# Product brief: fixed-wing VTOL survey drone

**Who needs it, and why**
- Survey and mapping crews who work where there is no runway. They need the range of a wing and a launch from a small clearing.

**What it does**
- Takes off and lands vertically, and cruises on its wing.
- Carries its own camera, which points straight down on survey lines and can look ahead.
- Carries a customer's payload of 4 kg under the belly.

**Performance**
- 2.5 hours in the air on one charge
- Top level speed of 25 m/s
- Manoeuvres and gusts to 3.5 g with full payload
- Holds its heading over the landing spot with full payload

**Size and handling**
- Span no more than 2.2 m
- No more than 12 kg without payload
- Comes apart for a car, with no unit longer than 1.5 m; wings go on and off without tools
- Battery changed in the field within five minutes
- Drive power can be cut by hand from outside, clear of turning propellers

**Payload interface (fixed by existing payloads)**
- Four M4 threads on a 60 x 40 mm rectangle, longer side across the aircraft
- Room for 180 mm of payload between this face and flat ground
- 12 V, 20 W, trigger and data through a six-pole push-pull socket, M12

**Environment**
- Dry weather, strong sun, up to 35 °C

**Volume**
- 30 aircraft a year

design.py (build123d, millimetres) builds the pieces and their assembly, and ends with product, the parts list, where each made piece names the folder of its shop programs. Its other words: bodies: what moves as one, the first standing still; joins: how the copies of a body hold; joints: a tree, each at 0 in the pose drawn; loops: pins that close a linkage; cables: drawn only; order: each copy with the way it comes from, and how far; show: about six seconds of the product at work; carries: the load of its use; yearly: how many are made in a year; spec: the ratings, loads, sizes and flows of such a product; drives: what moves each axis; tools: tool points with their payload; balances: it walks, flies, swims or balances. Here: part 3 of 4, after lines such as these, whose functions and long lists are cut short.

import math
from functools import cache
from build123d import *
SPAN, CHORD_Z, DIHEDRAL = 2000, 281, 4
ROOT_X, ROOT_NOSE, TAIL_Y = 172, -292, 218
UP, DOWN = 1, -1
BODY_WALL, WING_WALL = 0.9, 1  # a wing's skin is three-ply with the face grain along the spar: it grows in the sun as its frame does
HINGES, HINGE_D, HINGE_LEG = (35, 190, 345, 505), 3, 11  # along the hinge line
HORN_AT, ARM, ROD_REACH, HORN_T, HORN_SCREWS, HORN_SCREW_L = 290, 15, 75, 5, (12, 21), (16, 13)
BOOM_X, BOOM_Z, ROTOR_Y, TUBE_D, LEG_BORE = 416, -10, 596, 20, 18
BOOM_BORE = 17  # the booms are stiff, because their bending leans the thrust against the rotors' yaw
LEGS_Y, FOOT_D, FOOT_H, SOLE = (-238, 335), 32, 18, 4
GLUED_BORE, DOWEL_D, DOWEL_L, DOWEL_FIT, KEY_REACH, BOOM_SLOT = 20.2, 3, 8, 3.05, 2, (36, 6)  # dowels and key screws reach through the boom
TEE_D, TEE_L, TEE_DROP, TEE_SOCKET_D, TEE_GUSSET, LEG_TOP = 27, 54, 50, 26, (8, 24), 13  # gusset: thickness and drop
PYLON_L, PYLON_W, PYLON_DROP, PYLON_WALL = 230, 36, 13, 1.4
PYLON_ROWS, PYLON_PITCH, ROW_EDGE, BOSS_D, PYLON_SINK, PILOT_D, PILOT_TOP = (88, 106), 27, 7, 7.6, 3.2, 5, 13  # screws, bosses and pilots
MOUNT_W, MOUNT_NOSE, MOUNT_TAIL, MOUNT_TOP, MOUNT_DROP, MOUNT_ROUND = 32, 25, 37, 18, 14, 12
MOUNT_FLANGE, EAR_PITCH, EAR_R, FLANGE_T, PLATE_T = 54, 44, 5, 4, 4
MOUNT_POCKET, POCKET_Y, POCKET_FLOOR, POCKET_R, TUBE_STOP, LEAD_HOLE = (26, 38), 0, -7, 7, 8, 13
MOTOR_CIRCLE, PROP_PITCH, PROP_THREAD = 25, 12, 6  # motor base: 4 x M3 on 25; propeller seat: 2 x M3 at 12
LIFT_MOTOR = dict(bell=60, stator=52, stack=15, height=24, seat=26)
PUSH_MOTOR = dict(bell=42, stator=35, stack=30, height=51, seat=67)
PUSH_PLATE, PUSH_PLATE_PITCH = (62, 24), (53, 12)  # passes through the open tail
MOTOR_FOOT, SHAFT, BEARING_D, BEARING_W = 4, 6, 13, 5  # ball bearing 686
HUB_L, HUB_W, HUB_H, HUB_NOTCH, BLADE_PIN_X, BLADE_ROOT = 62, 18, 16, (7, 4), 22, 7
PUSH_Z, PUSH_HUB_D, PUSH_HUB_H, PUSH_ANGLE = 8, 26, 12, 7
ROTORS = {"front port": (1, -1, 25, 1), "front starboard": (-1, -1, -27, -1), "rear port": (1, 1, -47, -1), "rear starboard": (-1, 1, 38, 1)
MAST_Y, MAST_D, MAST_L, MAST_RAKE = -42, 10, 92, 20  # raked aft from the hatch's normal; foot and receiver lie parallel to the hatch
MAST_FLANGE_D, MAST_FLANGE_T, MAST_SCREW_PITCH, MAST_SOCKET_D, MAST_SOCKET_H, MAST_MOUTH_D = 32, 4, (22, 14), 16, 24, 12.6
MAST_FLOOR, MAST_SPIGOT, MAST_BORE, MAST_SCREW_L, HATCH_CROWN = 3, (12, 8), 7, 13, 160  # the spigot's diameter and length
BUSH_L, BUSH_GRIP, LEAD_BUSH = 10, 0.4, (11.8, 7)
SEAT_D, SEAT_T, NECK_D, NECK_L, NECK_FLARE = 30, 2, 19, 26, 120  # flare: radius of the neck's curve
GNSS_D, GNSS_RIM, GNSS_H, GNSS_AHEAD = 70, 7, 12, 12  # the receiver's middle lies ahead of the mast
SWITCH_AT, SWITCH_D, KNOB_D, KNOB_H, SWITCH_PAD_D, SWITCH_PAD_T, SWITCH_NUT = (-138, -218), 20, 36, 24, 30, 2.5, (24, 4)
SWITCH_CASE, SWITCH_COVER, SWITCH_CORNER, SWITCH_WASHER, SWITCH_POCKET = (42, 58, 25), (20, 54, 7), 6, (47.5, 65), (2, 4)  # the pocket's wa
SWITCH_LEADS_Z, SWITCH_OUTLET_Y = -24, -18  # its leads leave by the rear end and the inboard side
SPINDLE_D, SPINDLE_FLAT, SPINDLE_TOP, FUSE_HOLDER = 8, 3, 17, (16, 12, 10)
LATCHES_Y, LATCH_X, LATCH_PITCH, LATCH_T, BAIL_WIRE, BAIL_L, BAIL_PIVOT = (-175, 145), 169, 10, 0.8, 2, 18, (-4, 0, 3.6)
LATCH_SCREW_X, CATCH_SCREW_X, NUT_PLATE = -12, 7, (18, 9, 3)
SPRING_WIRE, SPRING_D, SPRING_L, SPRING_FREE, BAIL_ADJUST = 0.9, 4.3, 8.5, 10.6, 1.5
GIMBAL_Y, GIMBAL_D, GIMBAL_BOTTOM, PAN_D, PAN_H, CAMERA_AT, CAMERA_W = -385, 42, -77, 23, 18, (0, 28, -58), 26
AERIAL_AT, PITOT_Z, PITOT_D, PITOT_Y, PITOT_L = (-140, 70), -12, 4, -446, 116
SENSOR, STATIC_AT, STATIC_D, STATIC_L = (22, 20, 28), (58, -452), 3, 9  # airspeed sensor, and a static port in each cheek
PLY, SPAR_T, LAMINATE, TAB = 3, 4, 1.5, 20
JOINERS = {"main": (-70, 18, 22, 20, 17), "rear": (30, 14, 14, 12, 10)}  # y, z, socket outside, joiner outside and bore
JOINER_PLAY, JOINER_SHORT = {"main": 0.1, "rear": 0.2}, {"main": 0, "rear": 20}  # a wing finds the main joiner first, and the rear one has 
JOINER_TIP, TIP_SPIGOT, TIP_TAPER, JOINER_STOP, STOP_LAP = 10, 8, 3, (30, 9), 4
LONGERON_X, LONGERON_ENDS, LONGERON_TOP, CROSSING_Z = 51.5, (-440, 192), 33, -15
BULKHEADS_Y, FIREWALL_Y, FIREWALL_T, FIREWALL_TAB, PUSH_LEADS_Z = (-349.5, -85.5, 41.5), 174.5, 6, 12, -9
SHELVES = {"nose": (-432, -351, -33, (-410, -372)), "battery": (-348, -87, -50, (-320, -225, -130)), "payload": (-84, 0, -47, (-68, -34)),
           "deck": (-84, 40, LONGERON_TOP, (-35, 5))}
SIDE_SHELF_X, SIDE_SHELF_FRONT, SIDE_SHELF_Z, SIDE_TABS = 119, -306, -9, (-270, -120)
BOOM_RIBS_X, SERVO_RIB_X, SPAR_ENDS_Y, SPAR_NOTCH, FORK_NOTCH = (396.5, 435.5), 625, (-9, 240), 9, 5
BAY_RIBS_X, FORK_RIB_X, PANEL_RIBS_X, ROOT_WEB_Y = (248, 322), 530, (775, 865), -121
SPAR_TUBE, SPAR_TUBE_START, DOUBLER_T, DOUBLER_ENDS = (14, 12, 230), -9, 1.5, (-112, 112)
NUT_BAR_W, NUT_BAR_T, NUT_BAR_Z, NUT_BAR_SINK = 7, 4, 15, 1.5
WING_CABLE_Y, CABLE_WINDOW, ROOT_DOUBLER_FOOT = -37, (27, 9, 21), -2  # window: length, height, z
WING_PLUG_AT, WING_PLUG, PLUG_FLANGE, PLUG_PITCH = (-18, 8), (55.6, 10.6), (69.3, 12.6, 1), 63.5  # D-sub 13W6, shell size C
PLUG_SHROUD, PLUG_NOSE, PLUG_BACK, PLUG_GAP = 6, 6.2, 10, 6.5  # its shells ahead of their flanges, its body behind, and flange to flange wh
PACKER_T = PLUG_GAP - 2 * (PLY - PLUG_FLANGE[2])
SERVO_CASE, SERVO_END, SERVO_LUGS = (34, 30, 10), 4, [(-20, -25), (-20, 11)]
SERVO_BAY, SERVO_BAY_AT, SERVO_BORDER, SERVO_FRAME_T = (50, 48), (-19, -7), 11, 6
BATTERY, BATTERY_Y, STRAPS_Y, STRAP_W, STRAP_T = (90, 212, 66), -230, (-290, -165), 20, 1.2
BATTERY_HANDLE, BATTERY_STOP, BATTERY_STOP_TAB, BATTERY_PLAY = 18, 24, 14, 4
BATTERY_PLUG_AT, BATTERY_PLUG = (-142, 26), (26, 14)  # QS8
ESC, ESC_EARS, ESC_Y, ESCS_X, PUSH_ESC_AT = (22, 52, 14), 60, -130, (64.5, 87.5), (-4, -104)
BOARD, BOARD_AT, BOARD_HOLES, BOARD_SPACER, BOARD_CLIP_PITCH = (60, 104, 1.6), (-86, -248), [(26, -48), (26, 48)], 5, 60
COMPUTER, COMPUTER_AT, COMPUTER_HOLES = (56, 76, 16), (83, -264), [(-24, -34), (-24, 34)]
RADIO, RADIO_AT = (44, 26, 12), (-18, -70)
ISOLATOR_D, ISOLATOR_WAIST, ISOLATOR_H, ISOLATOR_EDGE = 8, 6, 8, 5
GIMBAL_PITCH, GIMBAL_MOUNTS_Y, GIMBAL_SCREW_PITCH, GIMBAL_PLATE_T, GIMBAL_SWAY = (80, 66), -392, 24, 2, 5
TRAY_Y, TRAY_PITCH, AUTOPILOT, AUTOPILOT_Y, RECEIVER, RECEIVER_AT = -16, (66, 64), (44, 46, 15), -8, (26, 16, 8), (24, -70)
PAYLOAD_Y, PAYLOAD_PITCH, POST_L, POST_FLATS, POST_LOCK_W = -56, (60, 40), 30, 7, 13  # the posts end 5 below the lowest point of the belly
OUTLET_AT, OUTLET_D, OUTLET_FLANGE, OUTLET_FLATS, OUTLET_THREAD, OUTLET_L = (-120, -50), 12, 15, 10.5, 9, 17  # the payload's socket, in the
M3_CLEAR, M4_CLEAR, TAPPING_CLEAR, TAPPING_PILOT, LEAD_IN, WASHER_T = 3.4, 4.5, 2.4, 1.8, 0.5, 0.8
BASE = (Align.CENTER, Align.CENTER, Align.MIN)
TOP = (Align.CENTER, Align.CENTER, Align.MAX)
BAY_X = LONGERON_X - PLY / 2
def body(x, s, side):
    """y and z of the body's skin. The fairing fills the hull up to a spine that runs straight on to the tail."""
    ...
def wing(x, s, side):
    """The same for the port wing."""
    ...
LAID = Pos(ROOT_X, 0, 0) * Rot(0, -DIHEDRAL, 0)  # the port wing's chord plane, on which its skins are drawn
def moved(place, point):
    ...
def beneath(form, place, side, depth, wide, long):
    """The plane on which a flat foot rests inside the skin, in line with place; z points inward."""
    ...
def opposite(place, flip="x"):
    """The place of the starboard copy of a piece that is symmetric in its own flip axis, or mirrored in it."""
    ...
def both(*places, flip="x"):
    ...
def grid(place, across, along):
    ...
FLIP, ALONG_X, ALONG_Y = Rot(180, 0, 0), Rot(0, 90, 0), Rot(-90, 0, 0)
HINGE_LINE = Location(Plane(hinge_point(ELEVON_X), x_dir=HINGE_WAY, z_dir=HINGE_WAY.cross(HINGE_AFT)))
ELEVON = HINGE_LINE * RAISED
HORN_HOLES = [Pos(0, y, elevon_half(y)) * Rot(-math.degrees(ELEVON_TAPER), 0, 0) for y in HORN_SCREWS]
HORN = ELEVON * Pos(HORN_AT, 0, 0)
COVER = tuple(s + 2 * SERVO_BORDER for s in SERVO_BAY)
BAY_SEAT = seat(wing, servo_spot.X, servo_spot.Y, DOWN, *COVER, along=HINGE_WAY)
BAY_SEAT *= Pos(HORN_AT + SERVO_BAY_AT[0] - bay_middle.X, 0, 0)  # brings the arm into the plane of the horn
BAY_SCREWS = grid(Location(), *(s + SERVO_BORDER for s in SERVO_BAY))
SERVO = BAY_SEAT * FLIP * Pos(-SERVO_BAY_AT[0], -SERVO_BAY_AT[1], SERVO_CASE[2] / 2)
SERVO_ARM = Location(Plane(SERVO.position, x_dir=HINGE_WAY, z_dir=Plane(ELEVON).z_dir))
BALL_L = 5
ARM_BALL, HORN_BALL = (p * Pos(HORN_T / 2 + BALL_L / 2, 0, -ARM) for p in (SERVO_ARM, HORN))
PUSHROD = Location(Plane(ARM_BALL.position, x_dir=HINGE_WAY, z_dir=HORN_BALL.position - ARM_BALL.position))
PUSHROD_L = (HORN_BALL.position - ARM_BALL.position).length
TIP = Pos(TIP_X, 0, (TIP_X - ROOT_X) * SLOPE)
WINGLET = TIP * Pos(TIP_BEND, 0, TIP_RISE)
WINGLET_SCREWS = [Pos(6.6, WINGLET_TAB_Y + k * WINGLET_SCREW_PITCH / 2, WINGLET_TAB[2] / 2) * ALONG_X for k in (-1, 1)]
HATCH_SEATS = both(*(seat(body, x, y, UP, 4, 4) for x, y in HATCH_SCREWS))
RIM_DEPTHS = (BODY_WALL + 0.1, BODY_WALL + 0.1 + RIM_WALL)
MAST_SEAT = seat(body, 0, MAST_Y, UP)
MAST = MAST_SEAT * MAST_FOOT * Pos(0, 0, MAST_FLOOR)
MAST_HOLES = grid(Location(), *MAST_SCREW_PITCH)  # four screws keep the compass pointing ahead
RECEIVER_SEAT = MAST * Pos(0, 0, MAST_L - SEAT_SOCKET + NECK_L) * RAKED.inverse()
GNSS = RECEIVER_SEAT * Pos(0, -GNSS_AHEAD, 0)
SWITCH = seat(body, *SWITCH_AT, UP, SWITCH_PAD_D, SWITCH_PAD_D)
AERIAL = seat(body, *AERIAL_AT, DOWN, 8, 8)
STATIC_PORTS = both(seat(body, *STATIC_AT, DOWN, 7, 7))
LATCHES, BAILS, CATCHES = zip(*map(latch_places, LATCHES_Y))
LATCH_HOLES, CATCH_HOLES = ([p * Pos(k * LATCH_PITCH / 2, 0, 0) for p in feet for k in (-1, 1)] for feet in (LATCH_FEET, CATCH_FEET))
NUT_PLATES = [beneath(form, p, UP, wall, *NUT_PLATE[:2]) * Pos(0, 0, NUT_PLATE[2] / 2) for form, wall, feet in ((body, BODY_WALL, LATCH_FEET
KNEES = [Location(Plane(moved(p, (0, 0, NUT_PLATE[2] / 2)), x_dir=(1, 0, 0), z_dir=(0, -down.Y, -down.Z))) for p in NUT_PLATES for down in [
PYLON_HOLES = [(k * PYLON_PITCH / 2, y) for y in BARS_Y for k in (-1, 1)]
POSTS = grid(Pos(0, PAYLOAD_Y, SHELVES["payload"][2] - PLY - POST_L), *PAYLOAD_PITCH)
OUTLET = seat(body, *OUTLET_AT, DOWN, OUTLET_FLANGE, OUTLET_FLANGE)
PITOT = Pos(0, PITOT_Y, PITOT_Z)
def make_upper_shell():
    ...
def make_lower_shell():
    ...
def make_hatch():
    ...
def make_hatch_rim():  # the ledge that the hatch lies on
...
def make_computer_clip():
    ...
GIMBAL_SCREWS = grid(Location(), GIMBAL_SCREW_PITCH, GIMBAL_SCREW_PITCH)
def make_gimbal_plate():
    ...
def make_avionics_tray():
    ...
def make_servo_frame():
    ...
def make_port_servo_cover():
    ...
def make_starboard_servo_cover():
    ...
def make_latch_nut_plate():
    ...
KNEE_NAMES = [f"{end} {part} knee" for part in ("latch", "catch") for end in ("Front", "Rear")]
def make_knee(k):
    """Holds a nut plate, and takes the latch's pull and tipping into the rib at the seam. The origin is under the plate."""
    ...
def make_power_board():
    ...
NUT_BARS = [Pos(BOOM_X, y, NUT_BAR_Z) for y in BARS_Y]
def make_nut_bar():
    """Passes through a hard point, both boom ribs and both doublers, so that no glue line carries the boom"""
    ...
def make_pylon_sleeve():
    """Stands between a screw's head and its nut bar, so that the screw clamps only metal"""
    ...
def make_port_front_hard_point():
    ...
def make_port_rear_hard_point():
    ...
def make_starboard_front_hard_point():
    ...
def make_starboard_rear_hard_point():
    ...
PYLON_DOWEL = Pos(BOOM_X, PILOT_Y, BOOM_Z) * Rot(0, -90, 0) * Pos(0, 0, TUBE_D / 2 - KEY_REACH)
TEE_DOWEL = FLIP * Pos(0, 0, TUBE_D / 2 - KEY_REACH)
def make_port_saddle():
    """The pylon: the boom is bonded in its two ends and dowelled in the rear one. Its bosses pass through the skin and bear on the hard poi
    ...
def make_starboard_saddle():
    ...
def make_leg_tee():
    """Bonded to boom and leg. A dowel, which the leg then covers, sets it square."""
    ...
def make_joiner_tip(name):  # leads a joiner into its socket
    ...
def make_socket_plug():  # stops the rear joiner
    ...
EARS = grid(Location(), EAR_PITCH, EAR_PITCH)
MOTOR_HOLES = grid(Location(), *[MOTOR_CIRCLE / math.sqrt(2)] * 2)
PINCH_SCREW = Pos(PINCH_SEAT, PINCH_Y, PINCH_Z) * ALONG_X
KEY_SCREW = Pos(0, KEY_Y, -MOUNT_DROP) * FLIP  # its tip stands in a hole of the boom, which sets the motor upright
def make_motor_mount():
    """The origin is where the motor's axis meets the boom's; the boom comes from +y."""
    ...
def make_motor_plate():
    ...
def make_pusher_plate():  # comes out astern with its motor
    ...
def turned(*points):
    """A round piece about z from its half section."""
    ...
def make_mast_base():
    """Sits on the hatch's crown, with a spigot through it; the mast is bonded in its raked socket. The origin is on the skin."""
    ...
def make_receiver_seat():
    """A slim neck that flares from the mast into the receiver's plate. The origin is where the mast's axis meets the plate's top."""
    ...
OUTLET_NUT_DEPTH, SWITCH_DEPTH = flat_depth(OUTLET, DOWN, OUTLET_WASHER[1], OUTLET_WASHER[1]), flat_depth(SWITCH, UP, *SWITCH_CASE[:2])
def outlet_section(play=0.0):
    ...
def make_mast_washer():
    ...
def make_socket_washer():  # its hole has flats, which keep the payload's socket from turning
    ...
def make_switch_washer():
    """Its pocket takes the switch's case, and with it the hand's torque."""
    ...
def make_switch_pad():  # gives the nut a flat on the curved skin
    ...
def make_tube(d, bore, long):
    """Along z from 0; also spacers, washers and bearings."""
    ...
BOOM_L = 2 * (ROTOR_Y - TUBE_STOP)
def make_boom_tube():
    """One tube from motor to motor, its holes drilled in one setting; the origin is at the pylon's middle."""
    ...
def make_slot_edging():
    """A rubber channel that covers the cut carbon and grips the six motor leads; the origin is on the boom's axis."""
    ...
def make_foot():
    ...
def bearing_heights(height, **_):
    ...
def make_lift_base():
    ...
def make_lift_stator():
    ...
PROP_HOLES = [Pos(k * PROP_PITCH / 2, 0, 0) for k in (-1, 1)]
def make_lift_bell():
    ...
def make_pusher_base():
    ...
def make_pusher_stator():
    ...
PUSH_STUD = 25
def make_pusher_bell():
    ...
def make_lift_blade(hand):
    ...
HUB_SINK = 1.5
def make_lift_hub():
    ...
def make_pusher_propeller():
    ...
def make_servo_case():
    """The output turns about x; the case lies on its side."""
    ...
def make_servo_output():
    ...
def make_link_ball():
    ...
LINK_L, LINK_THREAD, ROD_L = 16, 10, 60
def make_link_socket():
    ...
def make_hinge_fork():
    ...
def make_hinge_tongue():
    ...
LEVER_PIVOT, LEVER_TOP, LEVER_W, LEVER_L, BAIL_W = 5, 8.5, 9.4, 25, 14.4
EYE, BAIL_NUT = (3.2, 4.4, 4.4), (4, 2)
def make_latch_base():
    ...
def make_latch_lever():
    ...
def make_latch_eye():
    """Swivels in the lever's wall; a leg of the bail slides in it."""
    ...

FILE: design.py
@cache
def make_latch_bail():
    y, tail = BAIL_W / 2, -(EYE[0] / 2 + SPRING_L + BAIL_NUT[1] + BAIL_ADJUST)
    with BuildPart() as bail:
        with BuildLine():
            path = FilletPolyline((tail, -y), (BAIL_L, -y), (BAIL_L, y), (tail, y), radius=3)
        with BuildSketch(Plane.YZ.offset(tail)):
            with Locations((-y, 0)):
                Circle(BAIL_WIRE / 2)  # M2
        sweep(path=path)
    return bail.part


@cache
def make_latch_catch():
    top = BAIL_PIVOT[2] + BAIL_WIRE / 2 + 0.4
    with BuildPart() as catch:
        with BuildSketch():
            with Locations((5, 0)):
                RectangleRounded(11, 16, 1.5)
            with Locations(*((CATCH_SCREW_X, k * LATCH_PITCH / 2) for k in (-1, 1))):
                Circle(1.35, mode=Mode.SUBTRACT)
        extrude(amount=LATCH_T)
        with BuildSketch(Plane.XZ):
            Polygon((-LATCH_T, 0), (0, 0), (0, top - 0.6), (1.2, top + 0.6), (0.6, top + 1.2), (-LATCH_T, top - 0.2), align=None)
        extrude(amount=3.5, both=True)
    return catch.part


# ---------------------------------------------------------------- bought: gimbal, switch, electrics
GIMBAL_H = GIMBAL_TOP.position.Z - GIMBAL_BOTTOM


@cache
def make_gimbal_base():
    with BuildPart() as base:
        Cylinder(GIMBAL_D / 2, GIMBAL_H, align=BASE)
        Cylinder(GIMBAL_D / 2 + 6, 4, align=BASE)  # covers the opening in the belly
        fillet(base.edges().group_by(Axis.Z)[0], 2)
        Cylinder(4.05, 10, align=BASE, mode=Mode.SUBTRACT)
        with Locations(*(Pos(0, 0, GIMBAL_H) * p for p in GIMBAL_SCREWS)):
            Cylinder(3 / 2, 6, align=TOP, mode=Mode.SUBTRACT)  # M3
    return base.part

@cache
def make_gimbal_arm():
    _, y, z = CAMERA_AT
    face = -CAMERA_W / 2 - 0.5
    with BuildPart() as arm:
        with Locations((0, 0, -0.3)):
            Cylinder(PAN_D / 2, PAN_H, align=TOP)  # pan motor
            Cylinder(4, 10, align=BASE)
        with BuildSketch(Plane.XY.offset(-PAN_H - 0.3)):
            with Locations((face / 2 - 2, 0)):
                Rectangle(4 - face, 14)
        extrude(amount=7)
        with BuildSketch(Plane.YZ.offset(face - 4)):
            with Locations((0, 3 - PAN_H)):
                Circle(8)
            with Locations((y, z)):
                Circle(12.5)
            make_hull()
        extrude(amount=3)
        with Locations(Pos(face, y, z) * ALONG_X):
            Cylinder(12, 8, align=TOP)  # pitch motor
            Cylinder(3, 8, align=BASE)
    return arm.part


@cache
def make_gimbal_camera():
    """The origin is on the pitch axis; the lens looks along -z."""
    with BuildPart() as camera:
        with Locations((0, 0, -1)):
            Box(CAMERA_W, 30, 46)
        fillet(camera.edges().filter_by(Axis.X), 7)
        fillet(camera.faces().filter_by(Axis.X).edges(), 2.5)
        with Locations((0, 0, -20)):
            Cylinder(11, 9, align=TOP)
        with Locations((0, 0, -29)):
            Cylinder(8.5, 1.5, align=BASE, mode=Mode.SUBTRACT)
        with Locations(Pos(-CAMERA_W / 2, 0, 0) * ALONG_X):
            Cylinder(3.05, 7.6, align=BASE, mode=Mode.SUBTRACT)
    return camera.part


BUSH_TOP = SWITCH_PAD_T + SWITCH_NUT[1] + 1.5


@cache
def make_switch_body():
    """Goes in from inside, with its leads bolted to the studs under its back cover; the origin is on the skin."""
    with BuildPart() as switch:
        with BuildSketch(Plane.XY.offset(-SWITCH_DEPTH)):
            RectangleRounded(*SWITCH_CASE[:2], SWITCH_CORNER)
        extrude(amount=-SWITCH_CASE[2])
        with BuildSketch(Plane.XY.offset(-SWITCH_DEPTH - SWITCH_CASE[2])):
            RectangleRounded(*SWITCH_COVER[:2], SWITCH_CORNER)
        extrude(amount=-SWITCH_COVER[2])
        chamfer(switch.edges().group_by(Axis.Z)[0], 2)
        with Locations((0, 0, BUSH_TOP)):
            Cylinder(SWITCH_D / 2, BUSH_TOP + SWITCH_DEPTH, align=TOP)  # M20 x 1
            Cylinder(SPINDLE_D / 2 + 0.05, BUSH_TOP + 8, align=TOP, mode=Mode.SUBTRACT)
        with Locations((0, 0, -8)):
            Cylinder(SPINDLE_D / 2 + 2.05, 3, align=BASE, mode=Mode.SUBTRACT)
    return switch.part


def spindle_end(grip=0.0):
    with BuildSketch(mode=Mode.PRIVATE) as section:
        Circle(SPINDLE_D / 2 - grip)
        with Locations((SPINDLE_FLAT - grip, 0)):
            Rectangle(SPINDLE_D, SPINDLE_D, align=(Align.MIN, Align.CENTER), mode=Mode.SUBTRACT)
    return Pos(0, 0, BUSH_TOP) * section.sketch


@cache
def make_switch_spindle():
    r = SPINDLE_D / 2
    with BuildPart() as spindle:
        add(turned((0, -7.9), (r + 2, -7.9), (r + 2, -5.1), (r, -5.1), (r, BUSH_TOP), (0, BUSH_TOP)))
        extrude(spindle_end(), amount=SPINDLE_TOP - BUSH_TOP)
    return spindle.part


@cache
def make_switch_knob():
    r, foot = KNOB_D / 2, BUSH_TOP + 0.3
    with BuildPart() as knob:
        add(turned((0, foot), (r - 5, foot), (r, 10), (r, 13), (r - 4, KNOB_H - 2), (r - 6, KNOB_H), (0, KNOB_H)))
        extrude(spindle_end(0.02), amount=SPINDLE_TOP - BUSH_TOP, mode=Mode.SUBTRACT)
        with Locations((0, 0, foot)):
            with PolarLocations(r + 2, 8):
                Cylinder(3, KNOB_H, align=BASE, mode=Mode.SUBTRACT)  # finger grips
    return knob.part


def housing(size, radius=2.5):
    with BuildPart() as case:
        with BuildSketch():
            RectangleRounded(*size[:2], radius)
        extrude(amount=size[2])
        chamfer(case.edges().group_by(Axis.Z)[-1], radius / 3)
    return case.part


@cache
def make_esc():
    wide, long, high = ESC
    with BuildPart() as esc:
        add(housing(ESC))
        with BuildSketch():
            SlotCenterToCenter(ESC_EARS, 8, rotation=90)
            with GridLocations(0, ESC_EARS, 1, 2):
                Circle(1.6, mode=Mode.SUBTRACT)
        extrude(amount=FLANGE)
        with Locations((0, 0, high)):
            with GridLocations(4, 0, 5, 1):
                Box(2, long, 3, align=TOP, mode=Mode.SUBTRACT)  # cooling fins
    return esc.part


@cache
def make_computer():
    wide, long, high = COMPUTER
    with BuildPart() as computer:
        with BuildSketch():
            RectangleRounded(wide, long, 3)
            with Locations(*COMPUTER_HOLES):
                Circle(1.6, mode=Mode.SUBTRACT)
        extrude(amount=FLANGE)
        add(housing((wide, long - 16, high)))
        with Locations((0, 0, high)):
            with GridLocations(5, 0, 9, 1):
                Box(3, long, 6, align=TOP, mode=Mode.SUBTRACT)
    return computer.part


@cache
def make_gnss():
    r = GNSS_D / 2
    return turned((0, 0), (SEAT_D / 2 + 1, 0), (r, GNSS_H - GNSS_RIM), (r, GNSS_H - 1), (r - 1, GNSS_H), (0, GNSS_H))


@cache
def make_pitot():
    with BuildPart() as probe:
        with Locations((0, 0, SHELVES["nose"][2] - PITOT_Z)):
            add(housing(SENSOR))
        with Locations(Pos(0, -PITOT_L, 0) * ALONG_Y):
            Cylinder(PITOT_D / 2, PITOT_L, align=BASE)
            Cylinder(0.75, PITOT_L - 10, align=BASE, mode=Mode.SUBTRACT)
    return probe.part


@cache
def make_static_port():
    r = STATIC_D / 2
    return turned((0.5, -STATIC_L), (r - 0.3, -STATIC_L), (r, 1.5 - STATIC_L), (r, 0), (r + 2, 0), (r + 1, 0.4), (0.5, 0.4))


@cache
def make_outlet():
    """The origin is under the flange, and the plug comes from +z."""
    r = OUTLET_D / 2
    with BuildPart() as socket:
        add(turned((0, -OUTLET_L), (r - 1, -OUTLET_L), (r - 1, -OUTLET_THREAD), (0, -OUTLET_THREAD)))
        extrude(outlet_section(), amount=-OUTLET_THREAD)
        Cylinder(OUTLET_FLANGE / 2, 1.5, align=BASE)
        Cylinder(r - 1.5, 16, mode=Mode.SUBTRACT)
    return socket.part


@cache
def make_aerial():
    return turned((0, -8), (3, -8), (3, 0), (4.5, 0), (4.5, 14), (3.5, 18), (3, 50), (2, 52), (0, 52))


@cache
def make_wing_connector(plug):
    """Mates along z; z = 0 is the back of the flange."""
    wide, high = WING_PLUG
    with BuildPart() as half:
        Box(wide, high, PLUG_BACK, align=TOP)
        Box(*PLUG_FLANGE, align=BASE)
        with Locations(*PLUG_HOLES):
            Cylinder(1.5, PLY, align=BASE, mode=Mode.SUBTRACT)  # lets it float on its screws
        with Locations((0, 0, PLUG_FLANGE[2])):
            if plug:
                Box(wide - 1.6, high - 1.6, PLUG_SHROUD, align=BASE)
                Box(wide - 2.4, high - 2.4, PLUG_SHROUD, align=BASE, mode=Mode.SUBTRACT)
            else:
                Box(wide - 2.6, high - 2.6, PLUG_NOSE, align=BASE)
    return half.part


@cache
def make_battery_connector(plug):
    wide, high = BATTERY_PLUG
    with BuildPart() as half:
        Box(wide, high, 18, align=TOP)
        if plug:
            Box(wide - 2.38, high - 2.38, 8, align=BASE)
        else:
            with Locations((0, 0, -PLY)):
                Box(wide + 10, high + 2, 2, align=TOP)
            Box(wide - 2.4, high - 2.4, 8.2, align=TOP, mode=Mode.SUBTRACT)
    return half.part


@cache
def make_battery():
    wide, _, high = BATTERY
    with BuildPart() as pack:
        add(housing(BATTERY, 5))
        with BuildSketch(Plane.XZ):  # webbing loop to lift it by
            with Locations((0, high)):
                RectangleRounded(wide - 10, 2 * BATTERY_HANDLE, BATTERY_HANDLE - 2)
                RectangleRounded(wide - 10 - 2 * STRAP_T, 2 * (BATTERY_HANDLE - STRAP_T), BATTERY_HANDLE - 2 - STRAP_T, mode=Mode.SUBTRACT)
        extrude(amount=STRAP_W / 2, both=True)
    return pack.part


@cache
def make_strap():
    wide, _, high = BATTERY
    with BuildPart() as strap:
        with BuildSketch(Plane.XZ):
            with Locations((0, (high - PLY) / 2)):
                RectangleRounded(wide + 2 * STRAP_T, high + PLY + 2 * STRAP_T, STRAP_T)
                Rectangle(wide, high + PLY, mode=Mode.SUBTRACT)
        extrude(amount=STRAP_W / 2, both=True)
    return strap.part


@cache
def make_isolator():
    r, waist = ISOLATOR_D / 2, ISOLATOR_WAIST / 2
    return turned((0, -6), (1.5, -6), (1.5, 0), (r, 0), (r, 1), (waist, 2), (waist, ISOLATOR_H - 2), (r, ISOLATOR_H - 1), (r, ISOLATOR_H),
                  (1.5, ISOLATOR_H), (1.5, ISOLATOR_H - 4.5), (0, ISOLATOR_H - 4.5))


@cache
def make_nut_plate():
    return turned((1.5, 0), (5.5, 0), (5.5, 1), (3, 1), (3, 4.5), (1.5, 4.5))


# ---------------------------------------------------------------- bought: fasteners
@cache
def make_screw(kind, d, long):
    head, high, key = {"ISO4762": {2: (3.8, 2, 1.5), 3: (5.5, 3, 2.5)}, "ISO7380": {2.5: (4.7, 1.4, 1.5), 3: (5.7, 1.65, 2), 4: (7.6, 2.2, 2.5)}, "TAPPING": {2.2: (4.2, 1.8, 1.3)}}[kind][d]
    tip, point = (0.2, 0.8 * d) if kind == "TAPPING" else (0.38 * d, 0.12 * d)
    with BuildPart() as screw:
        with BuildSketch(Plane.XZ):
            with BuildLine():
                shoulder = {"ISO4762": high - d / 10, "ISO7380": 0.15 * high, "TAPPING": high / 2}[kind]
                crown = head / 2 - d / 10 if kind == "ISO4762" else 0.68 * key + (kind == "TAPPING") / 2
                Polyline((crown, high), (0, high), (0, -long), (tip, -long), (d / 2, point - long), (d / 2, 0), (head / 2, 0), (head / 2, shoulder))
                RadiusArc((crown, high), (head / 2, shoulder), head / 2)
            make_face()
        revolve(axis=Axis.Z)
        with BuildSketch(Plane.XY.offset(high)):
            RegularPolygon(key / 2, 6, major_radius=False)
        extrude(amount=-0.55 * high, mode=Mode.SUBTRACT)
    return screw.part


@cache
def make_nut(d, flats, high, collar=0):
    with BuildPart() as nut:
        with BuildSketch():
            RegularPolygon(flats / 2, 6, major_radius=False)
        extrude(amount=high)
        if collar:
            Cylinder(0.46 * flats, high + collar, align=BASE)
        Cylinder(d / 2, high + collar, align=BASE, mode=Mode.SUBTRACT)
    return nut.part


@cache
def make_dowel():
    r = DOWEL_D / 2
    return turned((0, 0), (r - 0.3, 0), (r, 0.3), (r, DOWEL_L - 0.3), (r - 0.3, DOWEL_L), (0, DOWEL_L))


@cache
def make_post():
    with BuildPart() as post:
        Cylinder(0.59 * POST_FLATS, POST_L, align=BASE)
        chamfer(post.edges().filter_by(GeomType.CIRCLE), 0.08 * POST_FLATS)
        with BuildSketch():
            RegularPolygon(POST_FLATS / 2, 6, major_radius=False, rotation=30)
        extrude(amount=POST_L, mode=Mode.INTERSECT)
        Cylinder(4 / 2, POST_L, align=BASE, mode=Mode.SUBTRACT)  # M4
    return post.part


@cache
def make_pushrod():
    return turned((0, 0), (0, -ROD_L), (2.5 / 2, -ROD_L), (2.5 / 2, 0))


# ---------------------------------------------------------------- where the copies stand
AIR = Pos(0, 0, CHORD_Z)
HOME = Location()
BOOMS = [Pos(side * BOOM_X, 0, BOOM_Z) for side in (1, -1)]
MOUNTS = [Pos(x * BOOM_X, y * ROTOR_Y, BOOM_Z) * Rot(0, 0, 90 + 90 * y) for x, y, _, _ in ROTORS.values()]
LIFT_BASES = [p * Pos(0, 0, MOUNT_TOP + PLATE_T) for p in MOUNTS]
LIFT_BELLS = [Pos(p.position) * Rot(0, 0, angle) for p, (_, _, angle, _) in zip(LIFT_BASES, ROTORS.values())]
HUBS = [p * Pos(0, 0, LIFT_MOTOR["seat"]) for p in LIFT_BELLS]
BLADES = {hand: [p * Pos(0, 0, HUB_H / 2) * Rot(0, 0, turn) for p, rotor in zip(HUBS, ROTORS.values()) if rotor[3] == hand for turn in (0, 180)] for hand in (1, -1)}
PUSHER = Pos(0, FIREWALL_Y + FIREWALL_T / 2 + PLATE_T, PUSH_Z) * ALONG_Y
FIREWALL_SCREWS = grid(PUSHER, *PUSH_PLATE_PITCH)
SPAR = upright(SPAR_START, SPAR_WAY)
SPAR_TUBE_PLACE = SPAR * TUBE_IN_SPAR * ALONG_X
PUSH_SEAT = PUSHER * Pos(0, 0, PUSH_MOTOR["seat"])
TEES = [Pos(x * BOOM_X, LEGS_Y[y > 0], BOOM_Z) for x, y, _, _ in ROTORS.values()]
FEET = [Pos(p.position.X, p.position.Y, -CHORD_Z) for p in TEES]
LEG_L = CHORD_Z + BOOM_Z - LEG_TOP - SOLE
JOINER_L = {name: 2 * (SOCKET_END - 0.5 - short - JOINER_TIP) for name, short in JOINER_SHORT.items()}
GIMBAL = Pos(0, GIMBAL_Y, GIMBAL_BOTTOM)
CAMERA = GIMBAL * Pos(CAMERA_AT)
RECEPTACLE_X, PLUG_X = ROOT_X - PLY, ROOT_X + PLY + PACKER_T
RECEPTACLES, WING_PLUGS = (both(Location(Plane((x, *WING_PLUG_AT), x_dir=(0, 1, 0), z_dir=(out, 0, 0)))) for x, out in ((RECEPTACLE_X, 1), (PLUG_X, -1)))
BATTERY_SOCKET = Location(Plane((-BAY_X, *BATTERY_PLUG_AT), x_dir=(0, 1, 0), z_dir=(1, 0, 0)))
FUSE = SWITCH * Pos(0, -(SWITCH_CASE[1] + FUSE_HOLDER[1]) / 2, SWITCH_LEADS_Z)
BATTERY_TOP = SHELVES["battery"][2] + BATTERY[2]
BOARD_Z = SIDE_SHELF_Z + BOARD_SPACER
SERVO_FRAME = beneath(wing, BAY_SEAT, DOWN, WING_WALL, *COVER) * Pos(0, 0, SERVO_FRAME_T / 2)
PYLON_SCREWS = both(*(BOOMS[0] * Pos(x, y, PYLON_SINK - PYLON_DROP) * FLIP for x, y in PYLON_HOLES))
PLUG_SCREWS = [p * q * Pos(0, 0, PLUG_FLANGE[2]) for p in RECEPTACLES + WING_PLUGS for q in PLUG_HOLES]
ROOT_DOUBLERS = [rib_place(RECEPTACLE_X - DOUBLER_T / 2), rib_place(PLUG_X + DOUBLER_T / 2)]
LATCH_EYES = [p * Rot(turn, 0, 0) * Pos(0, BAIL_W / 2, 0) for p in both(*BAILS, flip="y") for turn in (0, 180)]
LATCH_SPRINGS = [p * Pos(-EYE[0] / 2, 0, 0) * Rot(0, -90, 0) for p in LATCH_EYES]
MAIN_Y, MAIN_Z, MAIN_SOCKET_D = JOINERS["main"][:3]


def lifted(places, height):
    return [p * Pos(0, 0, height) for p in places]


def under(places, depth):
    return [p * Pos(0, 0, -depth) * FLIP for p in places]


def spanwise(name, start):
    return Pos(start, *JOINERS[name][:2]) * ALONG_X


def shelf_place(name):
    return Pos(0, 0, SHELVES[name][2] - PLY / 2)


def each(part, places):
    return [AIR * place * part for place in places]


def socket(name, long):
    _, _, outside, joiner, _ = JOINERS[name]
    return make_tube(outside, joiner + JOINER_PLAY[name], long)


# Carbon tubes are bought cut to length, the booms drilled too.
if __name__ == "__main__":
    assembly = Compound(children=[
        AIR * make_lower_shell(),  # Lower shell-1
        AIR * make_upper_shell(),  # Upper shell-1
        AIR * make_body_nose_tape(),  # Body nose tape-1
        AIR * make_hatch(),  # Hatch-1
        AIR * make_hatch_rim(),  # Hatch rim-1
        *each(make_nut_plate(), both(*(beneath(body, p, UP, RIM_DEPTHS[1] + 0.04, 8, 8) for p in HATCH_SEATS[:2]))),  # Hatch nut
        *each(make_screw("ISO7380", 3, 8), HATCH_SEATS),  # Hatch screw
        *each(make_longeron(), both(rib_place(LONGERON_X), flip="z")),  # Longeron
        *each(make_body_rib(), both(rib_place(ROOT_X - PLY / 2), flip="z")),  # Body rib
        *each(make_root_doubler(), both(*ROOT_DOUBLERS, flip="z")),  # Root doubler
        AIR * upright((0, BULKHEADS_Y[0]), (1, 0)) * make_front_bulkhead(),  # Front bulkhead-1
        AIR * upright((0, BULKHEADS_Y[1]), (1, 0)) * make_main_bulkhead(),  # Main bulkhead-1
        AIR * upright((0, BULKHEADS_Y[2]), (1, 0)) * make_rear_bulkhead(),  # Rear bulkhead-1
        AIR * upright((0, FIREWALL_Y), (1, 0)) * make_firewall(),  # Firewall-1
        AIR * shelf_place("nose") * make_nose_shelf(),  # Nose shelf-1
        AIR * shelf_place("battery") * make_battery_tray(),  # Battery tray-1
        *each(make_battery_stop(), BATTERY_STOPS),  # Battery stop
        *each(make_battery_pad(), BATTERY_PADS),  # Battery pad
        AIR * shelf_place("payload") * make_payload_plate(),  # Payload plate-1
        AIR * shelf_place("deck") * make_deck(),  # Deck-1
        AIR * Pos(0, 0, SIDE_SHELF_Z - PLY / 2) * make_port_shelf(),  # Port shelf-1
        AIR * Pos(0, 0, SIDE_SHELF_Z - PLY / 2) * make_starboard_shelf(),  # Starboard shelf-1
        AIR * spanwise("main", -ROOT_X) * socket("main", 2 * ROOT_X),  # Main body socket-1
        AIR * spanwise("rear", -ROOT_X) * socket("rear", 2 * ROOT_X),  # Rear body socket-1
        AIR * spanwise("main", -JOINER_L["main"] / 2) * make_tube(*JOINERS["main"][3:], JOINER_L["main"]),  # Main joiner-1
        AIR * spanwise("rear", -JOINER_L["rear"] / 2) * make_tube(*JOINERS["rear"][3:], JOINER_L["rear"]),  # Rear joiner-1
        *each(make_joiner_tip("main"), both(spanwise("main", JOINER_L["main"] / 2))),  # Main joiner tip
        *each(make_joiner_tip("rear"), both(spanwise("rear", JOINER_L["rear"] / 2))),  # Rear joiner tip
        *each(make_post(), POSTS),  # Payload post
        *each(make_post_lock(), both(Pos(PAYLOAD_PITCH[0] / 2, PAYLOAD_Y, SHELVES["payload"][2] - PLY - DOUBLER_T / 2))),  # Post lock
        *each(make_tube(9, 4.3, WASHER_T), lifted(POSTS, POST_L + PLY)),  # Post washer
        *each(make_screw("ISO7380", 4, 10), lifted(POSTS, POST_L + PLY + WASHER_T)),  # Post screw
        AIR * OUTLET * make_outlet(),  # Payload socket-1
        AIR * OUTLET * make_socket_washer(),  # Socket washer-1
        AIR * OUTLET * Pos(0, 0, -OUTLET_NUT_DEPTH) * FLIP * make_nut(OUTLET_D, 14, 2.5),  # Payload socket nut-1

        AIR * LAID * make_port_upper_skin(),  # Port upper skin-1
        AIR * LAID * make_port_lower_skin(),  # Port lower skin-1
        AIR * opposite(LAID) * make_starboard_upper_skin(),  # Starboard upper skin-1
        AIR * opposite(LAID) * make_starboard_lower_skin(),  # Starboard lower skin-1
        AIR * make_port_nose_tape(),  # Port nose tape-1
        AIR * make_starboard_nose_tape(),  # Starboard nose tape-1
        *each(make_root_rib(), both(rib_place(ROOT_X + PLY / 2), flip="z")),  # Root rib
        *each(make_root_packer(), both(rib_place(PLUG_X - PACKER_T / 2), flip="z")),  # Root packer
        *each(make_root_web(), both(upright((0, ROOT_WEB_Y), (1, 0)), flip="z")),  # Root web
        *each(make_inner_bay_rib(), both(rib_place(BAY_RIBS_X[0]), flip="z")),  # Inner bay rib
        *each(make_outer_bay_rib(), both(rib_place(BAY_RIBS_X[1]), flip="z")),  # Outer bay rib
        *each(make_inner_boom_rib(), both(rib_place(BOOM_RIBS_X[0]), flip="z")),  # Inner boom rib
        *each(make_outer_boom_rib(), both(rib_place(BOOM_RIBS_X[1]), flip="z")),  # Outer boom rib
        *each(make_fork_rib(), both(rib_place(FORK_RIB_X), flip="z")),  # Fork rib
        *each(make_servo_rib(), both(rib_place(SERVO_RIB_X), flip="z")),  # Servo rib
        *each(make_inner_panel_rib(), both(rib_place(PANEL_RIBS_X[0]), flip="z")),  # Inner panel rib
        *each(make_outer_panel_rib(), both(rib_place(PANEL_RIBS_X[1]), flip="z")),  # Outer panel rib
        *each(make_tip_rib(), both(rib_place(TIP_RIB_X), flip="z")),  # Tip rib
        *each(make_riblet(), both(rib_place(RIBLET_X), flip="z")),  # Riblet
        *each(make_spar(), both(SPAR, flip="z")),  # Spar
        *each(make_tube(*SPAR_TUBE), both(SPAR_TUBE_PLACE)),  # Spar tube
        *each(make_inner_doubler(), both(rib_place(DOUBLERS_X[0]), flip="z")),  # Inner doubler
        *each(make_outer_doubler(), both(rib_place(DOUBLERS_X[1]), flip="z")),  # Outer doubler
        *each(make_hinge_web(), both(upright(tuple(WEB_START)[:2], WEB_WAY), flip="z")),  # Hinge web
        *each(socket("main", SOCKET_END - ROOT_X), both(spanwise("main", ROOT_X))),  # Main wing socket
        *each(socket("rear", SOCKET_END - ROOT_X), both(spanwise("rear", ROOT_X))),  # Rear wing socket
        *each(make_joiner_stop(), both(rib_place(SOCKET_END + PLY / 2) * Pos(MAIN_Y + (JOINER_STOP[0] - MAIN_SOCKET_D) / 2 - STOP_LAP, MAIN_Z, 0))),  # Joiner stop
        *each(make_socket_plug(), both(spanwise("rear", SOCKET_END - JOINER_SHORT["rear"]))),  # Socket plug
        AIR * make_port_front_hard_point(),  # Port front hard point-1
        AIR * make_port_rear_hard_point(),  # Port rear hard point-1
        AIR * make_starboard_front_hard_point(),  # Starboard front hard point-1
        AIR * make_starboard_rear_hard_point(),  # Starboard rear hard point-1
        *each(make_nut_bar(), both(*lifted(NUT_BARS, NUT_BAR_T / 2))),  # Nut bar
        AIR * TIP * make_port_tip(),  # Port tip-1
        AIR * opposite(TIP) * make_starboard_tip(),  # Starboard tip-1
        AIR * WINGLET * make_port_winglet(),  # Port winglet-1
        AIR * opposite(WINGLET) * make_starboard_winglet(),  # Starboard winglet-1
        *each(make_screw("TAPPING", 2.2, 9.5), both(*(WINGLET * p for p in WINGLET_SCREWS))),  # Winglet screw
        *each(make_latch_base(), both(*LATCHES, flip="y")),  # Latch base
        *each(make_latch_lever(), both(*LATCHES, flip="y")),  # Latch lever
        *each(make_latch_bail(), both(*BAILS, flip="y")),  # Latch bail
        *each(make_latch_eye(), LATCH_EYES),  # Latch eye
        *each(make_tube(SPRING_D, SPRING_D - 2 * SPRING_WIRE, SPRING_L), LATCH_SPRINGS),  # Latch spring
        *each(make_nut(BAIL_WIRE, *BAIL_NUT), lifted(LATCH_SPRINGS, SPRING_L)),  # Bail nut
        *each(make_latch_catch(), both(*CATCHES, flip="y")),  # Latch catch
        *each(make_latch_nut_plate(), both(*NUT_PLATES)),  # Latch nut plate
        *each(make_knee(0), both(KNEES[0], flip="y")),  # Front latch knee
        *each(make_knee(1), both(KNEES[1], flip="y")),  # Rear latch knee
        *each(make_knee(2), both(KNEES[2], flip="y")),  # Front catch knee
        *each(make_knee(3), both(KNEES[3], flip="y")),  # Rear catch knee
        *each(make_screw("ISO7380", 2.5, 6), both(*lifted(LATCH_HOLES + CATCH_HOLES, LATCH_T))),  # Latch screw

        AIR * ELEVON * make_port_elevon(),  # Port elevon-1
        AIR * opposite(ELEVON) * make_starboard_elevon(),  # Starboard elevon-1
        *each(make_hinge_fork(), both(*(HINGE_LINE * Pos(x, 0, 0) for x in HINGES))),  # Hinge fork
        *each(make_hinge_tongue(), both(*(ELEVON * Pos(x, 0, 0) for x in HINGES))),  # Hinge tongue
        *each(make_horn(), both(HORN)),  # Horn
        *each(make_screw("TAPPING", 2.2, HORN_SCREW_L[0]), both(HORN * HORN_HOLES[0])),  # Front horn screw
        *each(make_screw("TAPPING", 2.2, HORN_SCREW_L[1]), both(HORN * HORN_HOLES[1])),  # Rear horn screw
        *each(make_servo_frame(), both(SERVO_FRAME)),  # Servo frame
        AIR * BAY_SEAT * FLIP * make_port_servo_cover(),  # Port servo cover-1
        AIR * opposite(BAY_SEAT * FLIP) * make_starboard_servo_cover(),  # Starboard servo cover-1
        *each(make_screw("TAPPING", 2.2, 9.5), both(*(BAY_SEAT * p for p in lifted(BAY_SCREWS, LAMINATE)))),  # Cover screw
        *each(make_servo_case(), both(SERVO, flip="z")),  # Servo case

        *each(make_servo_output(), both(SERVO_ARM, flip="y")),  # Servo output
        *each(make_screw("ISO4762", 2, 4), both(*under([SERVO * Pos(x, y, 0) for x, y in SERVO_LUGS], SERVO_CASE[2] / 2 + LAMINATE))),  # Servo screw
        *each(make_pushrod(), both(PUSHROD * Pos(0, 0, (PUSHROD_L + ROD_L) / 2))),  # Pushrod
        *each(make_link_socket(), both(PUSHROD, PUSHROD * Pos(0, 0, PUSHROD_L) * FLIP)),  # Link socket
        *each(make_nut(2.5, 5, 2), both(PUSHROD * Pos(0, 0, LINK_L), PUSHROD * Pos(0, 0, PUSHROD_L - LINK_L) * FLIP)),  # Lock nut
        *each(make_link_ball(), both(ARM_BALL * ALONG_X, HORN_BALL * ALONG_X)),  # Link ball
        *each(make_screw("ISO4762", 2, 8), both(ARM_BALL * ALONG_X * Pos(0, 0, BALL_L / 2))),  # Arm link screw
        *each(make_screw("ISO4762", 2, 12), both(HORN_BALL * ALONG_X * Pos(0, 0, BALL_L / 2))),  # Horn link screw
        *each(make_nut(2, 4, 1.6), both(*under([HORN_BALL * ALONG_X], BALL_L / 2 + HORN_T))),  # Horn link nut

        AIR * make_port_saddle(),  # Port saddle-1
        AIR * make_starboard_saddle(),  # Starboard saddle-1
        *each(make_pylon_sleeve(), [p * FLIP for p in PYLON_SCREWS]),  # Pylon sleeve
        *each(make_screw("ISO4762", 3, 40), PYLON_SCREWS),  # Pylon screw
        *each(make_boom_tube(), BOOMS),  # Boom tube
        *each(make_slot_edging(), [p * Pos(0, WING_CABLE_Y, 0) for p in BOOMS]),  # Slot edging
        *each(make_dowel(), both(PYLON_DOWEL) + [p * TEE_DOWEL for p in TEES]),  # Dowel
        *each(make_leg_tee(), TEES),  # Leg tee
        *each(make_tube(TUBE_D, LEG_BORE, LEG_L), lifted(FEET, SOLE)),  # Leg
        *each(make_foot(), FEET),  # Foot
        *each(make_motor_mount(), MOUNTS),  # Motor mount
        *each(make_tube(LEAD_HOLE + BUSH_GRIP, *LEAD_BUSH), [p * Pos(0, -MOUNT_NOSE, 0) * ALONG_Y for p in MOUNTS]),  # Lead bush
        *each(make_screw("ISO4762", 3, 20), [p * PINCH_SCREW for p in MOUNTS]),  # Pinch screw
        *each(make_screw("ISO7380", 3, 6), [p * KEY_SCREW for p in MOUNTS]),  # Key screw
        *each(make_motor_plate(), lifted(MOUNTS, MOUNT_TOP + PLATE_T / 2)),  # Motor plate
        *each(make_screw("ISO7380", 3, 8), under([p * q for p in LIFT_BASES for q in EARS], PLATE_T + FLANGE_T)),  # Plate screw
        *each(make_screw("ISO7380", 3, 8), under([p * q for p in LIFT_BASES for q in MOTOR_HOLES], PLATE_T)),  # Lift motor screw
        *each(make_lift_base(), LIFT_BASES),  # Lift motor base
        *each(make_lift_stator(), LIFT_BASES),  # Lift motor stator
        *each(make_tube(BEARING_D, SHAFT + 0.04, BEARING_W), [p * Pos(0, 0, z) for p in LIFT_BASES for z in bearing_heights(**LIFT_MOTOR)]),  # Lift motor bearing
        *each(make_lift_bell(), LIFT_BELLS),  # Lift motor bell
        *each(make_lift_hub(), HUBS),  # Propeller hub
        *each(make_lift_blade(1), BLADES[1]),  # Anticlockwise blade
        *each(make_lift_blade(-1), BLADES[-1]),  # Clockwise blade
        *each(make_screw("ISO4762", 3, 20), lifted([p * q for p in HUBS for q in PROP_HOLES], HUB_H - HUB_SINK)),  # Propeller screw

        AIR * PUSHER * make_pusher_base(),  # Pusher base-1
        AIR * PUSHER * make_pusher_stator(),  # Pusher stator-1
        *each(make_tube(BEARING_D, SHAFT + 0.04, BEARING_W), [PUSHER * Pos(0, 0, z) for z in bearing_heights(**PUSH_MOTOR)]),  # Pusher bearing
        AIR * PUSHER * make_pusher_bell(),  # Pusher bell-1
        AIR * PUSHER * Pos(0, 0, -PLATE_T / 2) * make_pusher_plate(),  # Pusher plate-1
        *each(make_screw("ISO7380", 3, 8), under([PUSHER * p for p in MOTOR_HOLES], PLATE_T)),  # Pusher screw
        *each(make_screw("ISO7380", 3, 14), FIREWALL_SCREWS),  # Firewall screw
        *each(make_nut_plate(), under(FIREWALL_SCREWS, PLATE_T + FIREWALL_T)),  # Firewall nut
        AIR * PUSH_SEAT * Pos(0, 0, PUSH_HUB_H / 2) * Rot(0, 0, PUSH_ANGLE) * FLIP * make_pusher_propeller(),  # Pusher propeller-1
        AIR * PUSH_SEAT * Pos(0, 0, PUSH_HUB_H) * make_tube(16, 8.4, 1.6),  # Pusher washer-1
        AIR * PUSH_SEAT * Pos(0, 0, PUSH_HUB_H + 1.6) * make_nut(8, 13, 6.8, 2.4),  # Pusher nut-1

        AIR * MAST_SEAT * make_mast_base(),  # Mast base-1
        AIR * MAST_SEAT * make_mast_washer(),  # Mast washer-1
        *each(make_screw("TAPPING", 2.2, MAST_SCREW_L), lifted([MAST_SEAT * p for p in MAST_HOLES], MAST_FLANGE_T)),  # Mast screw
        AIR * MAST * make_tube(MAST_D, MAST_D - 2, MAST_L),  # Mast-1
        AIR * RECEIVER_SEAT * make_receiver_seat(),  # Receiver seat-1
        AIR * MAST_SEAT * Pos(0, 0, -MAST_SPIGOT[1]) * make_tube(MAST_BORE + BUSH_GRIP, 4, BUSH_L),  # Cable bush-1
        AIR * GNSS * make_gnss(),  # Satellite receiver-1
        AIR * SWITCH * make_switch_body(),  # Cut-off switch-1
        AIR * SWITCH * make_switch_spindle(),  # Cut-off spindle-1
        AIR * SWITCH * make_switch_knob(),  # Cut-off knob-1
        AIR * SWITCH * make_switch_washer(),  # Switch washer-1
        AIR * SWITCH * make_switch_pad(),  # Switch pad-1
        AIR * SWITCH * Pos(0, 0, SWITCH_PAD_T) * make_nut(SWITCH_D, *SWITCH_NUT),  # Switch nut-1
        AIR * FUSE * housing(FUSE_HOLDER, 1),  # Pre-charge fuse-1
        AIR * GIMBAL * make_gimbal_base(),  # Gimbal base-1
        AIR * GIMBAL * make_gimbal_arm(),  # Gimbal arm-1
        AIR * CAMERA * make_gimbal_camera(),  # Gimbal camera-1
        AIR * GIMBAL_TOP * Pos(0, GIMBAL_MOUNTS_Y - GIMBAL_Y, GIMBAL_PLATE_T / 2) * make_gimbal_plate(),  # Gimbal plate-1
        *each(make_screw("ISO7380", 3, 6), lifted([GIMBAL_TOP * p for p in GIMBAL_SCREWS], GIMBAL_PLATE_T)),  # Gimbal screw
        *each(make_isolator(), GIMBAL_ISOLATORS),  # Gimbal isolator
        *each(make_isolator(), TRAY_ISOLATORS),  # Isolator
        *each(make_nut(3, 5.5, 2.4), under(GIMBAL_ISOLATORS + TRAY_ISOLATORS, PLY)),  # Isolator nut
        *each(make_screw("ISO7380", 3, 5), lifted(GIMBAL_ISOLATORS, ISOLATOR_H + GIMBAL_PLATE_T) + lifted(TRAY_ISOLATORS, ISOLATOR_H + LAMINATE)),  # Isolator screw
        AIR * Pos(0, TRAY_Y, TRAY_TOP - LAMINATE / 2) * make_avionics_tray(),  # Avionics tray-1
        AIR * Pos(0, AUTOPILOT_Y, TRAY_TOP) * housing(AUTOPILOT),  # Autopilot-1
        AIR * Pos(*RECEIVER_AT, LONGERON_TOP) * housing(RECEIVER),  # Pilot receiver-1
        AIR * Pos(*RADIO_AT, LONGERON_TOP) * housing(RADIO),  # Data radio-1
        AIR * AERIAL * make_aerial(),  # Aerial-1
        AIR * beneath(body, AERIAL, DOWN, BODY_WALL, 10, 10) * make_nut(6, 10, 3),  # Aerial nut-1
        AIR * PITOT * make_pitot(),  # Airspeed probe-1
        *each(make_static_port(), STATIC_PORTS),  # Static port
        AIR * Pos(*COMPUTER_AT, SIDE_SHELF_Z) * make_computer(),  # Computer-1
        *each(make_computer_clip(), COMPUTER_CLIPS),  # Computer clip
        *each(make_esc(), ESCS),  # Motor controller
        *each(make_screw("ISO7380", 3, 8), lifted(ESC_HOLES + COMPUTER_FEET, FLANGE)),  # Unit screw
        AIR * Pos(*BOARD_AT, BOARD_Z) * make_power_board(),  # Power board-1
        *each(make_board_clip(), BOARD_CLIPS),  # Board clip
        *each(make_tube(6, 3.2, BOARD_SPACER), BOARD_FEET),  # Board spacer
        *each(make_screw("ISO7380", 3, 14), lifted(BOARD_FEET, BOARD_SPACER + BOARD[2])),  # Board screw
        *each(make_nut_plate(), under(ESC_HOLES + COMPUTER_FEET + BOARD_FEET, PLY)),  # Unit nut
        AIR * Pos(0, BATTERY_Y, SHELVES["battery"][2]) * make_battery(),  # Battery-1
        *each(make_strap(), [Pos(0, y, SHELVES["battery"][2]) for y in STRAPS_Y]),  # Battery strap
        AIR * BATTERY_SOCKET * make_battery_connector(False),  # Battery socket-1
        AIR * BATTERY_SOCKET * FLIP * make_battery_connector(True),  # Battery plug-1
        *each(make_wing_connector(False), RECEPTACLES),  # Wing receptacle
        *each(make_wing_connector(True), WING_PLUGS),  # Wing plug
        *each(make_screw("ISO7380", 2.5, 6), PLUG_SCREWS),  # Plug screw
    ])


# ---------------------------------------------------------------- the product
CARBON, PRINTED, MATT = "#23262b paint", "#1b1c1e plastic", "#2a2c2f plastic"
SIDES = ("Port", "Starboard")


def made(material, finish, *names):
    return {name: {"folder": name.lower().replace(" ", "_"), "material": material, "finish": finish} for name in names}


def unit(name, material, finish, grams, threads=()):
    return {"bought": name, "material": material, "finish": finish, "grams": grams, **({"threads": list(threads)} if threads else {})}


def thread(d, pitch, start, end, male=False):
    return {"male": male, "d": d, "pitch": pitch, "from": list(start), "to": list(end)}


def tapped(places, top, bottom):
    return [thread(3, 0.5, moved(p, (0, 0, top)), moved(p, (0, 0, bottom))) for p in places]


def carbon_tube(d, bore, long, worked=""):
    grams = round(1.55e-3 * math.pi / 4 * (d * d - bore * bore) * long, 1)
    return unit(f"carbon fibre tube {d:g} x {bore:g}, {long:g} long{worked}", "carbon fibre", "#202226 plastic", grams)


def standard(name, *pieces, finish="blackened steel"):
    return {piece: {"bought": name, "finish": finish} for piece in pieces}


def locked(name, *pieces, **finish):
    return standard(name + " with nylon locking patch", *pieces, **finish)


def n(name, *numbers):
    """Names of copies; a pair of numbers in a tuple stands for a run."""
    return [f"{name}-{k}" for item in numbers for k in (range(item[0], item[1] + 1) if isinstance(item, tuple) else [item])]


def run_of(name, index, count):
    """The copies of the index-th set, where each set has count of them."""
    return n(name, (index * count + 1, (index + 1) * count))


def world(place, point=(0, 0, 0)):
    return [round(v, 3) for v in moved(AIR * place, point)]


def way(place, axis="z_dir", sense=1):
    return [round(sense * v, 6) for v in getattr(Plane(place), axis)]


LIFT = "brushless outrunner motor 5215, 150 KV, 50 V 22 A, 30 A peak, shaft 6"
PUSH = "brushless outrunner motor 3530, 200 KV, 50 V 21 A, 30 A peak, M8 propeller stud"
PROPELLER = "folding carbon propeller 22.4 x 8 with hub"
WING_SERVO = "wing servo 30 x 10, steel gears, magnetic sensor, 7.4 V 1.3 A, 1.05 N m"
GIMBAL_UNIT = "two-axis camera gimbal with direct-drive brushless motors, 11-25 V 5 W"
LATCH = f"adjustable toggle latch 50 x 19 with safety catch, catch plate, M2 U-bolt, lock nuts and springs of {SPRING_FREE} free length, stainless, 200 N"
CUT_OFF = "rotary battery isolator 60 V 100 A, 250 A for 60 s, early-make pre-charge contact, M6 studs under a cover, case 58 x 42 x 32 for rear mounting, M20 bush"
NUT_PLATE_M3 = "bonded nut plate M3"

pieces = {
    **made("PC", CARBON, "Lower shell", "Upper shell", "Hatch", "Hatch rim"),
    **made("plywood", CARBON, *(f"{s} {half} skin" for s in SIDES for half in ("upper", "lower"))),
    **made("plywood", "plywood", "Longeron", "Body rib", "Front bulkhead", "Main bulkhead", "Rear bulkhead", "Firewall", "Nose shelf", "Battery tray", "Payload plate", "Deck",
           "Port shelf", "Starboard shelf", "Root rib", "Inner boom rib", "Outer boom rib", "Servo rib", "Tip rib", "Riblet", "Spar", "Hinge web", "Servo frame", "Joiner stop",
           "Root web", "Root packer", "Inner bay rib", "Outer bay rib", "Fork rib", "Inner panel rib", "Outer panel rib", "Battery stop"),
    **made("phenolic laminate", MATT, "Gimbal plate", "Avionics tray"),
    **made("foam", "dark grey rubber", "Battery pad"),
    **made("spruce", CARBON, *(f"{s} elevon" for s in SIDES)),
    **made("PA12", CARBON, *(f"{s} tip" for s in SIDES)),
    **made("PA12", "#c99a45 paint", *(f"{s} winglet" for s in SIDES)),
    **made("PA12", PRINTED, "Horn", "Leg tee", "Mast base", "Receiver seat", "Mast washer", "Switch washer", "Switch pad", "Socket washer", "Main joiner tip", "Rear joiner tip", "Socket plug",
           "Board clip", "Computer clip", *KNEE_NAMES, *(f"{s} {piece}" for s in SIDES for piece in ("saddle", "servo cover", "front hard point", "rear hard point"))),
    **made("aluminium 6061-T6", "black anodised", "Motor mount", "Motor plate", "Pusher plate", "Inner doubler", "Outer doubler", "Root doubler", "Post lock", "Pylon sleeve"),
    **made("aluminium 6061-T6", "aluminium", "Latch nut plate", "Nut bar"),
    **made("FR4", "green", "Power board"),
    **{f"{name.title()} {piece}": carbon_tube(*sizes) for name, (_, _, outside, d, bore) in JOINERS.items() for piece, sizes in
       (("joiner", (d, bore, JOINER_L[name])), ("body socket", (outside, d + JOINER_PLAY[name], 2 * ROOT_X)), ("wing socket", (outside, d + JOINER_PLAY[name], SOCKET_END - ROOT_X)))},
    "Spar tube": carbon_tube(*SPAR_TUBE),
    "Boom tube": carbon_tube(TUBE_D, BOOM_BORE, BOOM_L, ", roll-wrapped, 100 GPa or more, drilled and slotted"),
    "Leg": carbon_tube(TUBE_D, LEG_BORE, LEG_L),
    "Mast": carbon_tube(MAST_D, MAST_D - 2, MAST_L),
    "Body nose tape": unit("glass fabric tape 13 wide, 635 long, in polyurethane resin", "glass fabric", "#cfd3c4 plastic", 5),
    **{f"{s} nose tape": unit("glass fabric tape 13 wide, 900 long, in polyurethane resin", "glass fabric", "#cfd3c4 plastic", 7) for s in SIDES},
    "Foot": unit("rubber foot cap for 20 mm tube", "rubber EPDM", "black rubber", 7),
    "Lift motor base": unit(LIFT, "aluminium 7075", "black anodised", 25, tapped(MOTOR_HOLES, 0, MOTOR_FOOT)),
    "Lift motor stator": unit(LIFT, "copper on silicon steel", "#7a2a22 paint", 122),
    "Lift motor bearing": unit(LIFT, "bearing steel", "steel", 2.7),
    "Lift motor bell": unit(LIFT, "aluminium, steel and magnets", "black anodised", 84, tapped(PROP_HOLES, LIFT_MOTOR["seat"], LIFT_MOTOR["seat"] - PROP_THREAD)),
    "Propeller hub": unit(PROPELLER, "aluminium 7075", "aluminium", 25),
    "Anticlockwise blade": unit(PROPELLER, "carbon fibre", "#34373c plastic", 24),
    "Clockwise blade": unit(PROPELLER, "carbon fibre", "#34373c plastic", 24),
    "Pusher base": unit(PUSH, "aluminium 7075", "black anodised", 23, tapped(MOTOR_HOLES, 0, MOTOR_FOOT)),
    "Pusher stator": unit(PUSH, "copper on silicon steel", "copper", 150),
    "Pusher bearing": unit(PUSH, "bearing steel", "steel", 2.7),
    "Pusher bell": unit(PUSH, "aluminium, steel and magnets", "black anodised", 112, [thread(8, 1.25, (0, 0, PUSH_MOTOR["seat"] + PUSH_STUD), (0, 0, PUSH_MOTOR["seat"] + 8), True)]),
    "Pusher propeller": unit("carbon pusher propeller 17 x 10, bore 8", "carbon fibre", "#17181a plastic", 45),
    "Servo case": unit(WING_SERVO, "aluminium", "black anodised", 26, [thread(2, 0.4, (x, y, k * SERVO_CASE[2] / 2), (x, y, k * (SERVO_CASE[2] / 2 - 3))) for x, y in SERVO_LUGS for k in (-1, 1)]),
    "Servo output": unit(WING_SERVO, "steel and aluminium", "aluminium", 2.5, [thread(2, 0.4, (HORN_T / 2, 0, -ARM), (0, 0, -ARM))]),
    "Link socket": unit("ball link M2.5, ball bore 2", "PA6", "black plastic", 0.3, [thread(2.5, 0.45, (0, 0, LINK_L), (0, 0, LINK_L - LINK_THREAD))]),
    "Link ball": unit("ball link M2.5, ball bore 2", "brass", "brass", 0.4),
    "Hinge fork": unit("pinned hinge point 3 mm, nylon", "PA6", "black plastic", 0.15),
    "Hinge tongue": unit("pinned hinge point 3 mm, nylon", "PA6", "black plastic", 0.1),
    "Latch base": unit(LATCH, "stainless steel", "stainless steel", 1.8),
    "Latch lever": unit(LATCH, "stainless steel", "stainless steel", 2.3),
    "Latch bail": unit(LATCH, "stainless steel", "stainless steel", 1.8),
    "Latch eye": unit(LATCH, "stainless steel", "stainless steel", 0.4),
    "Latch spring": unit(LATCH, "stainless spring steel", "stainless steel", 0.4),
    "Bail nut": unit(LATCH, "stainless steel", "stainless steel", 0.15),
    "Latch catch": unit(LATCH, "stainless steel", "stainless steel", 1.3),
    "Gimbal base": unit(GIMBAL_UNIT, "aluminium", "black plastic", 48, tapped(GIMBAL_SCREWS, GIMBAL_H, GIMBAL_H - 6)),
    "Gimbal arm": unit(GIMBAL_UNIT, "aluminium", "black plastic", 40),
    "Gimbal camera": unit(GIMBAL_UNIT, "aluminium", "black plastic", 42),
    # The autopilot bounces at 29 Hz, and the gimbal at 28 Hz; the rotors hover at 63 to 70 Hz. At 28 m/s the gimbal tilts 1 degree, and moves under 2 in the belly's opening.
    **{name: unit(f"silicone gel mount 8 x 8 M3, {rate} N/mm, stud 6 mm and tapped hole", "silicone", "grey rubber", 1.2,
                  [thread(3, 0.5, (0, 0, 0), (0, 0, -6), True), thread(3, 0.5, (0, 0, ISOLATOR_H), (0, 0, ISOLATOR_H - 4.5))])
       for name, rate in (("Isolator", 0.45), ("Gimbal isolator", 1.2))},
    "Cut-off switch": unit(CUT_OFF, "PA6-GF30 and copper", "black plastic", 140, [thread(SWITCH_D, 1, (0, 0, BUSH_TOP), (0, 0, -SWITCH_DEPTH), True)]),
    "Cut-off spindle": unit(CUT_OFF, "PA6-GF30", "black plastic", 2),
    "Cut-off knob": unit(f"push-on knob {KNOB_D}, for a spindle of {SPINDLE_D} with a flat", "PA6-GF30", "#c8283a plastic", 10),
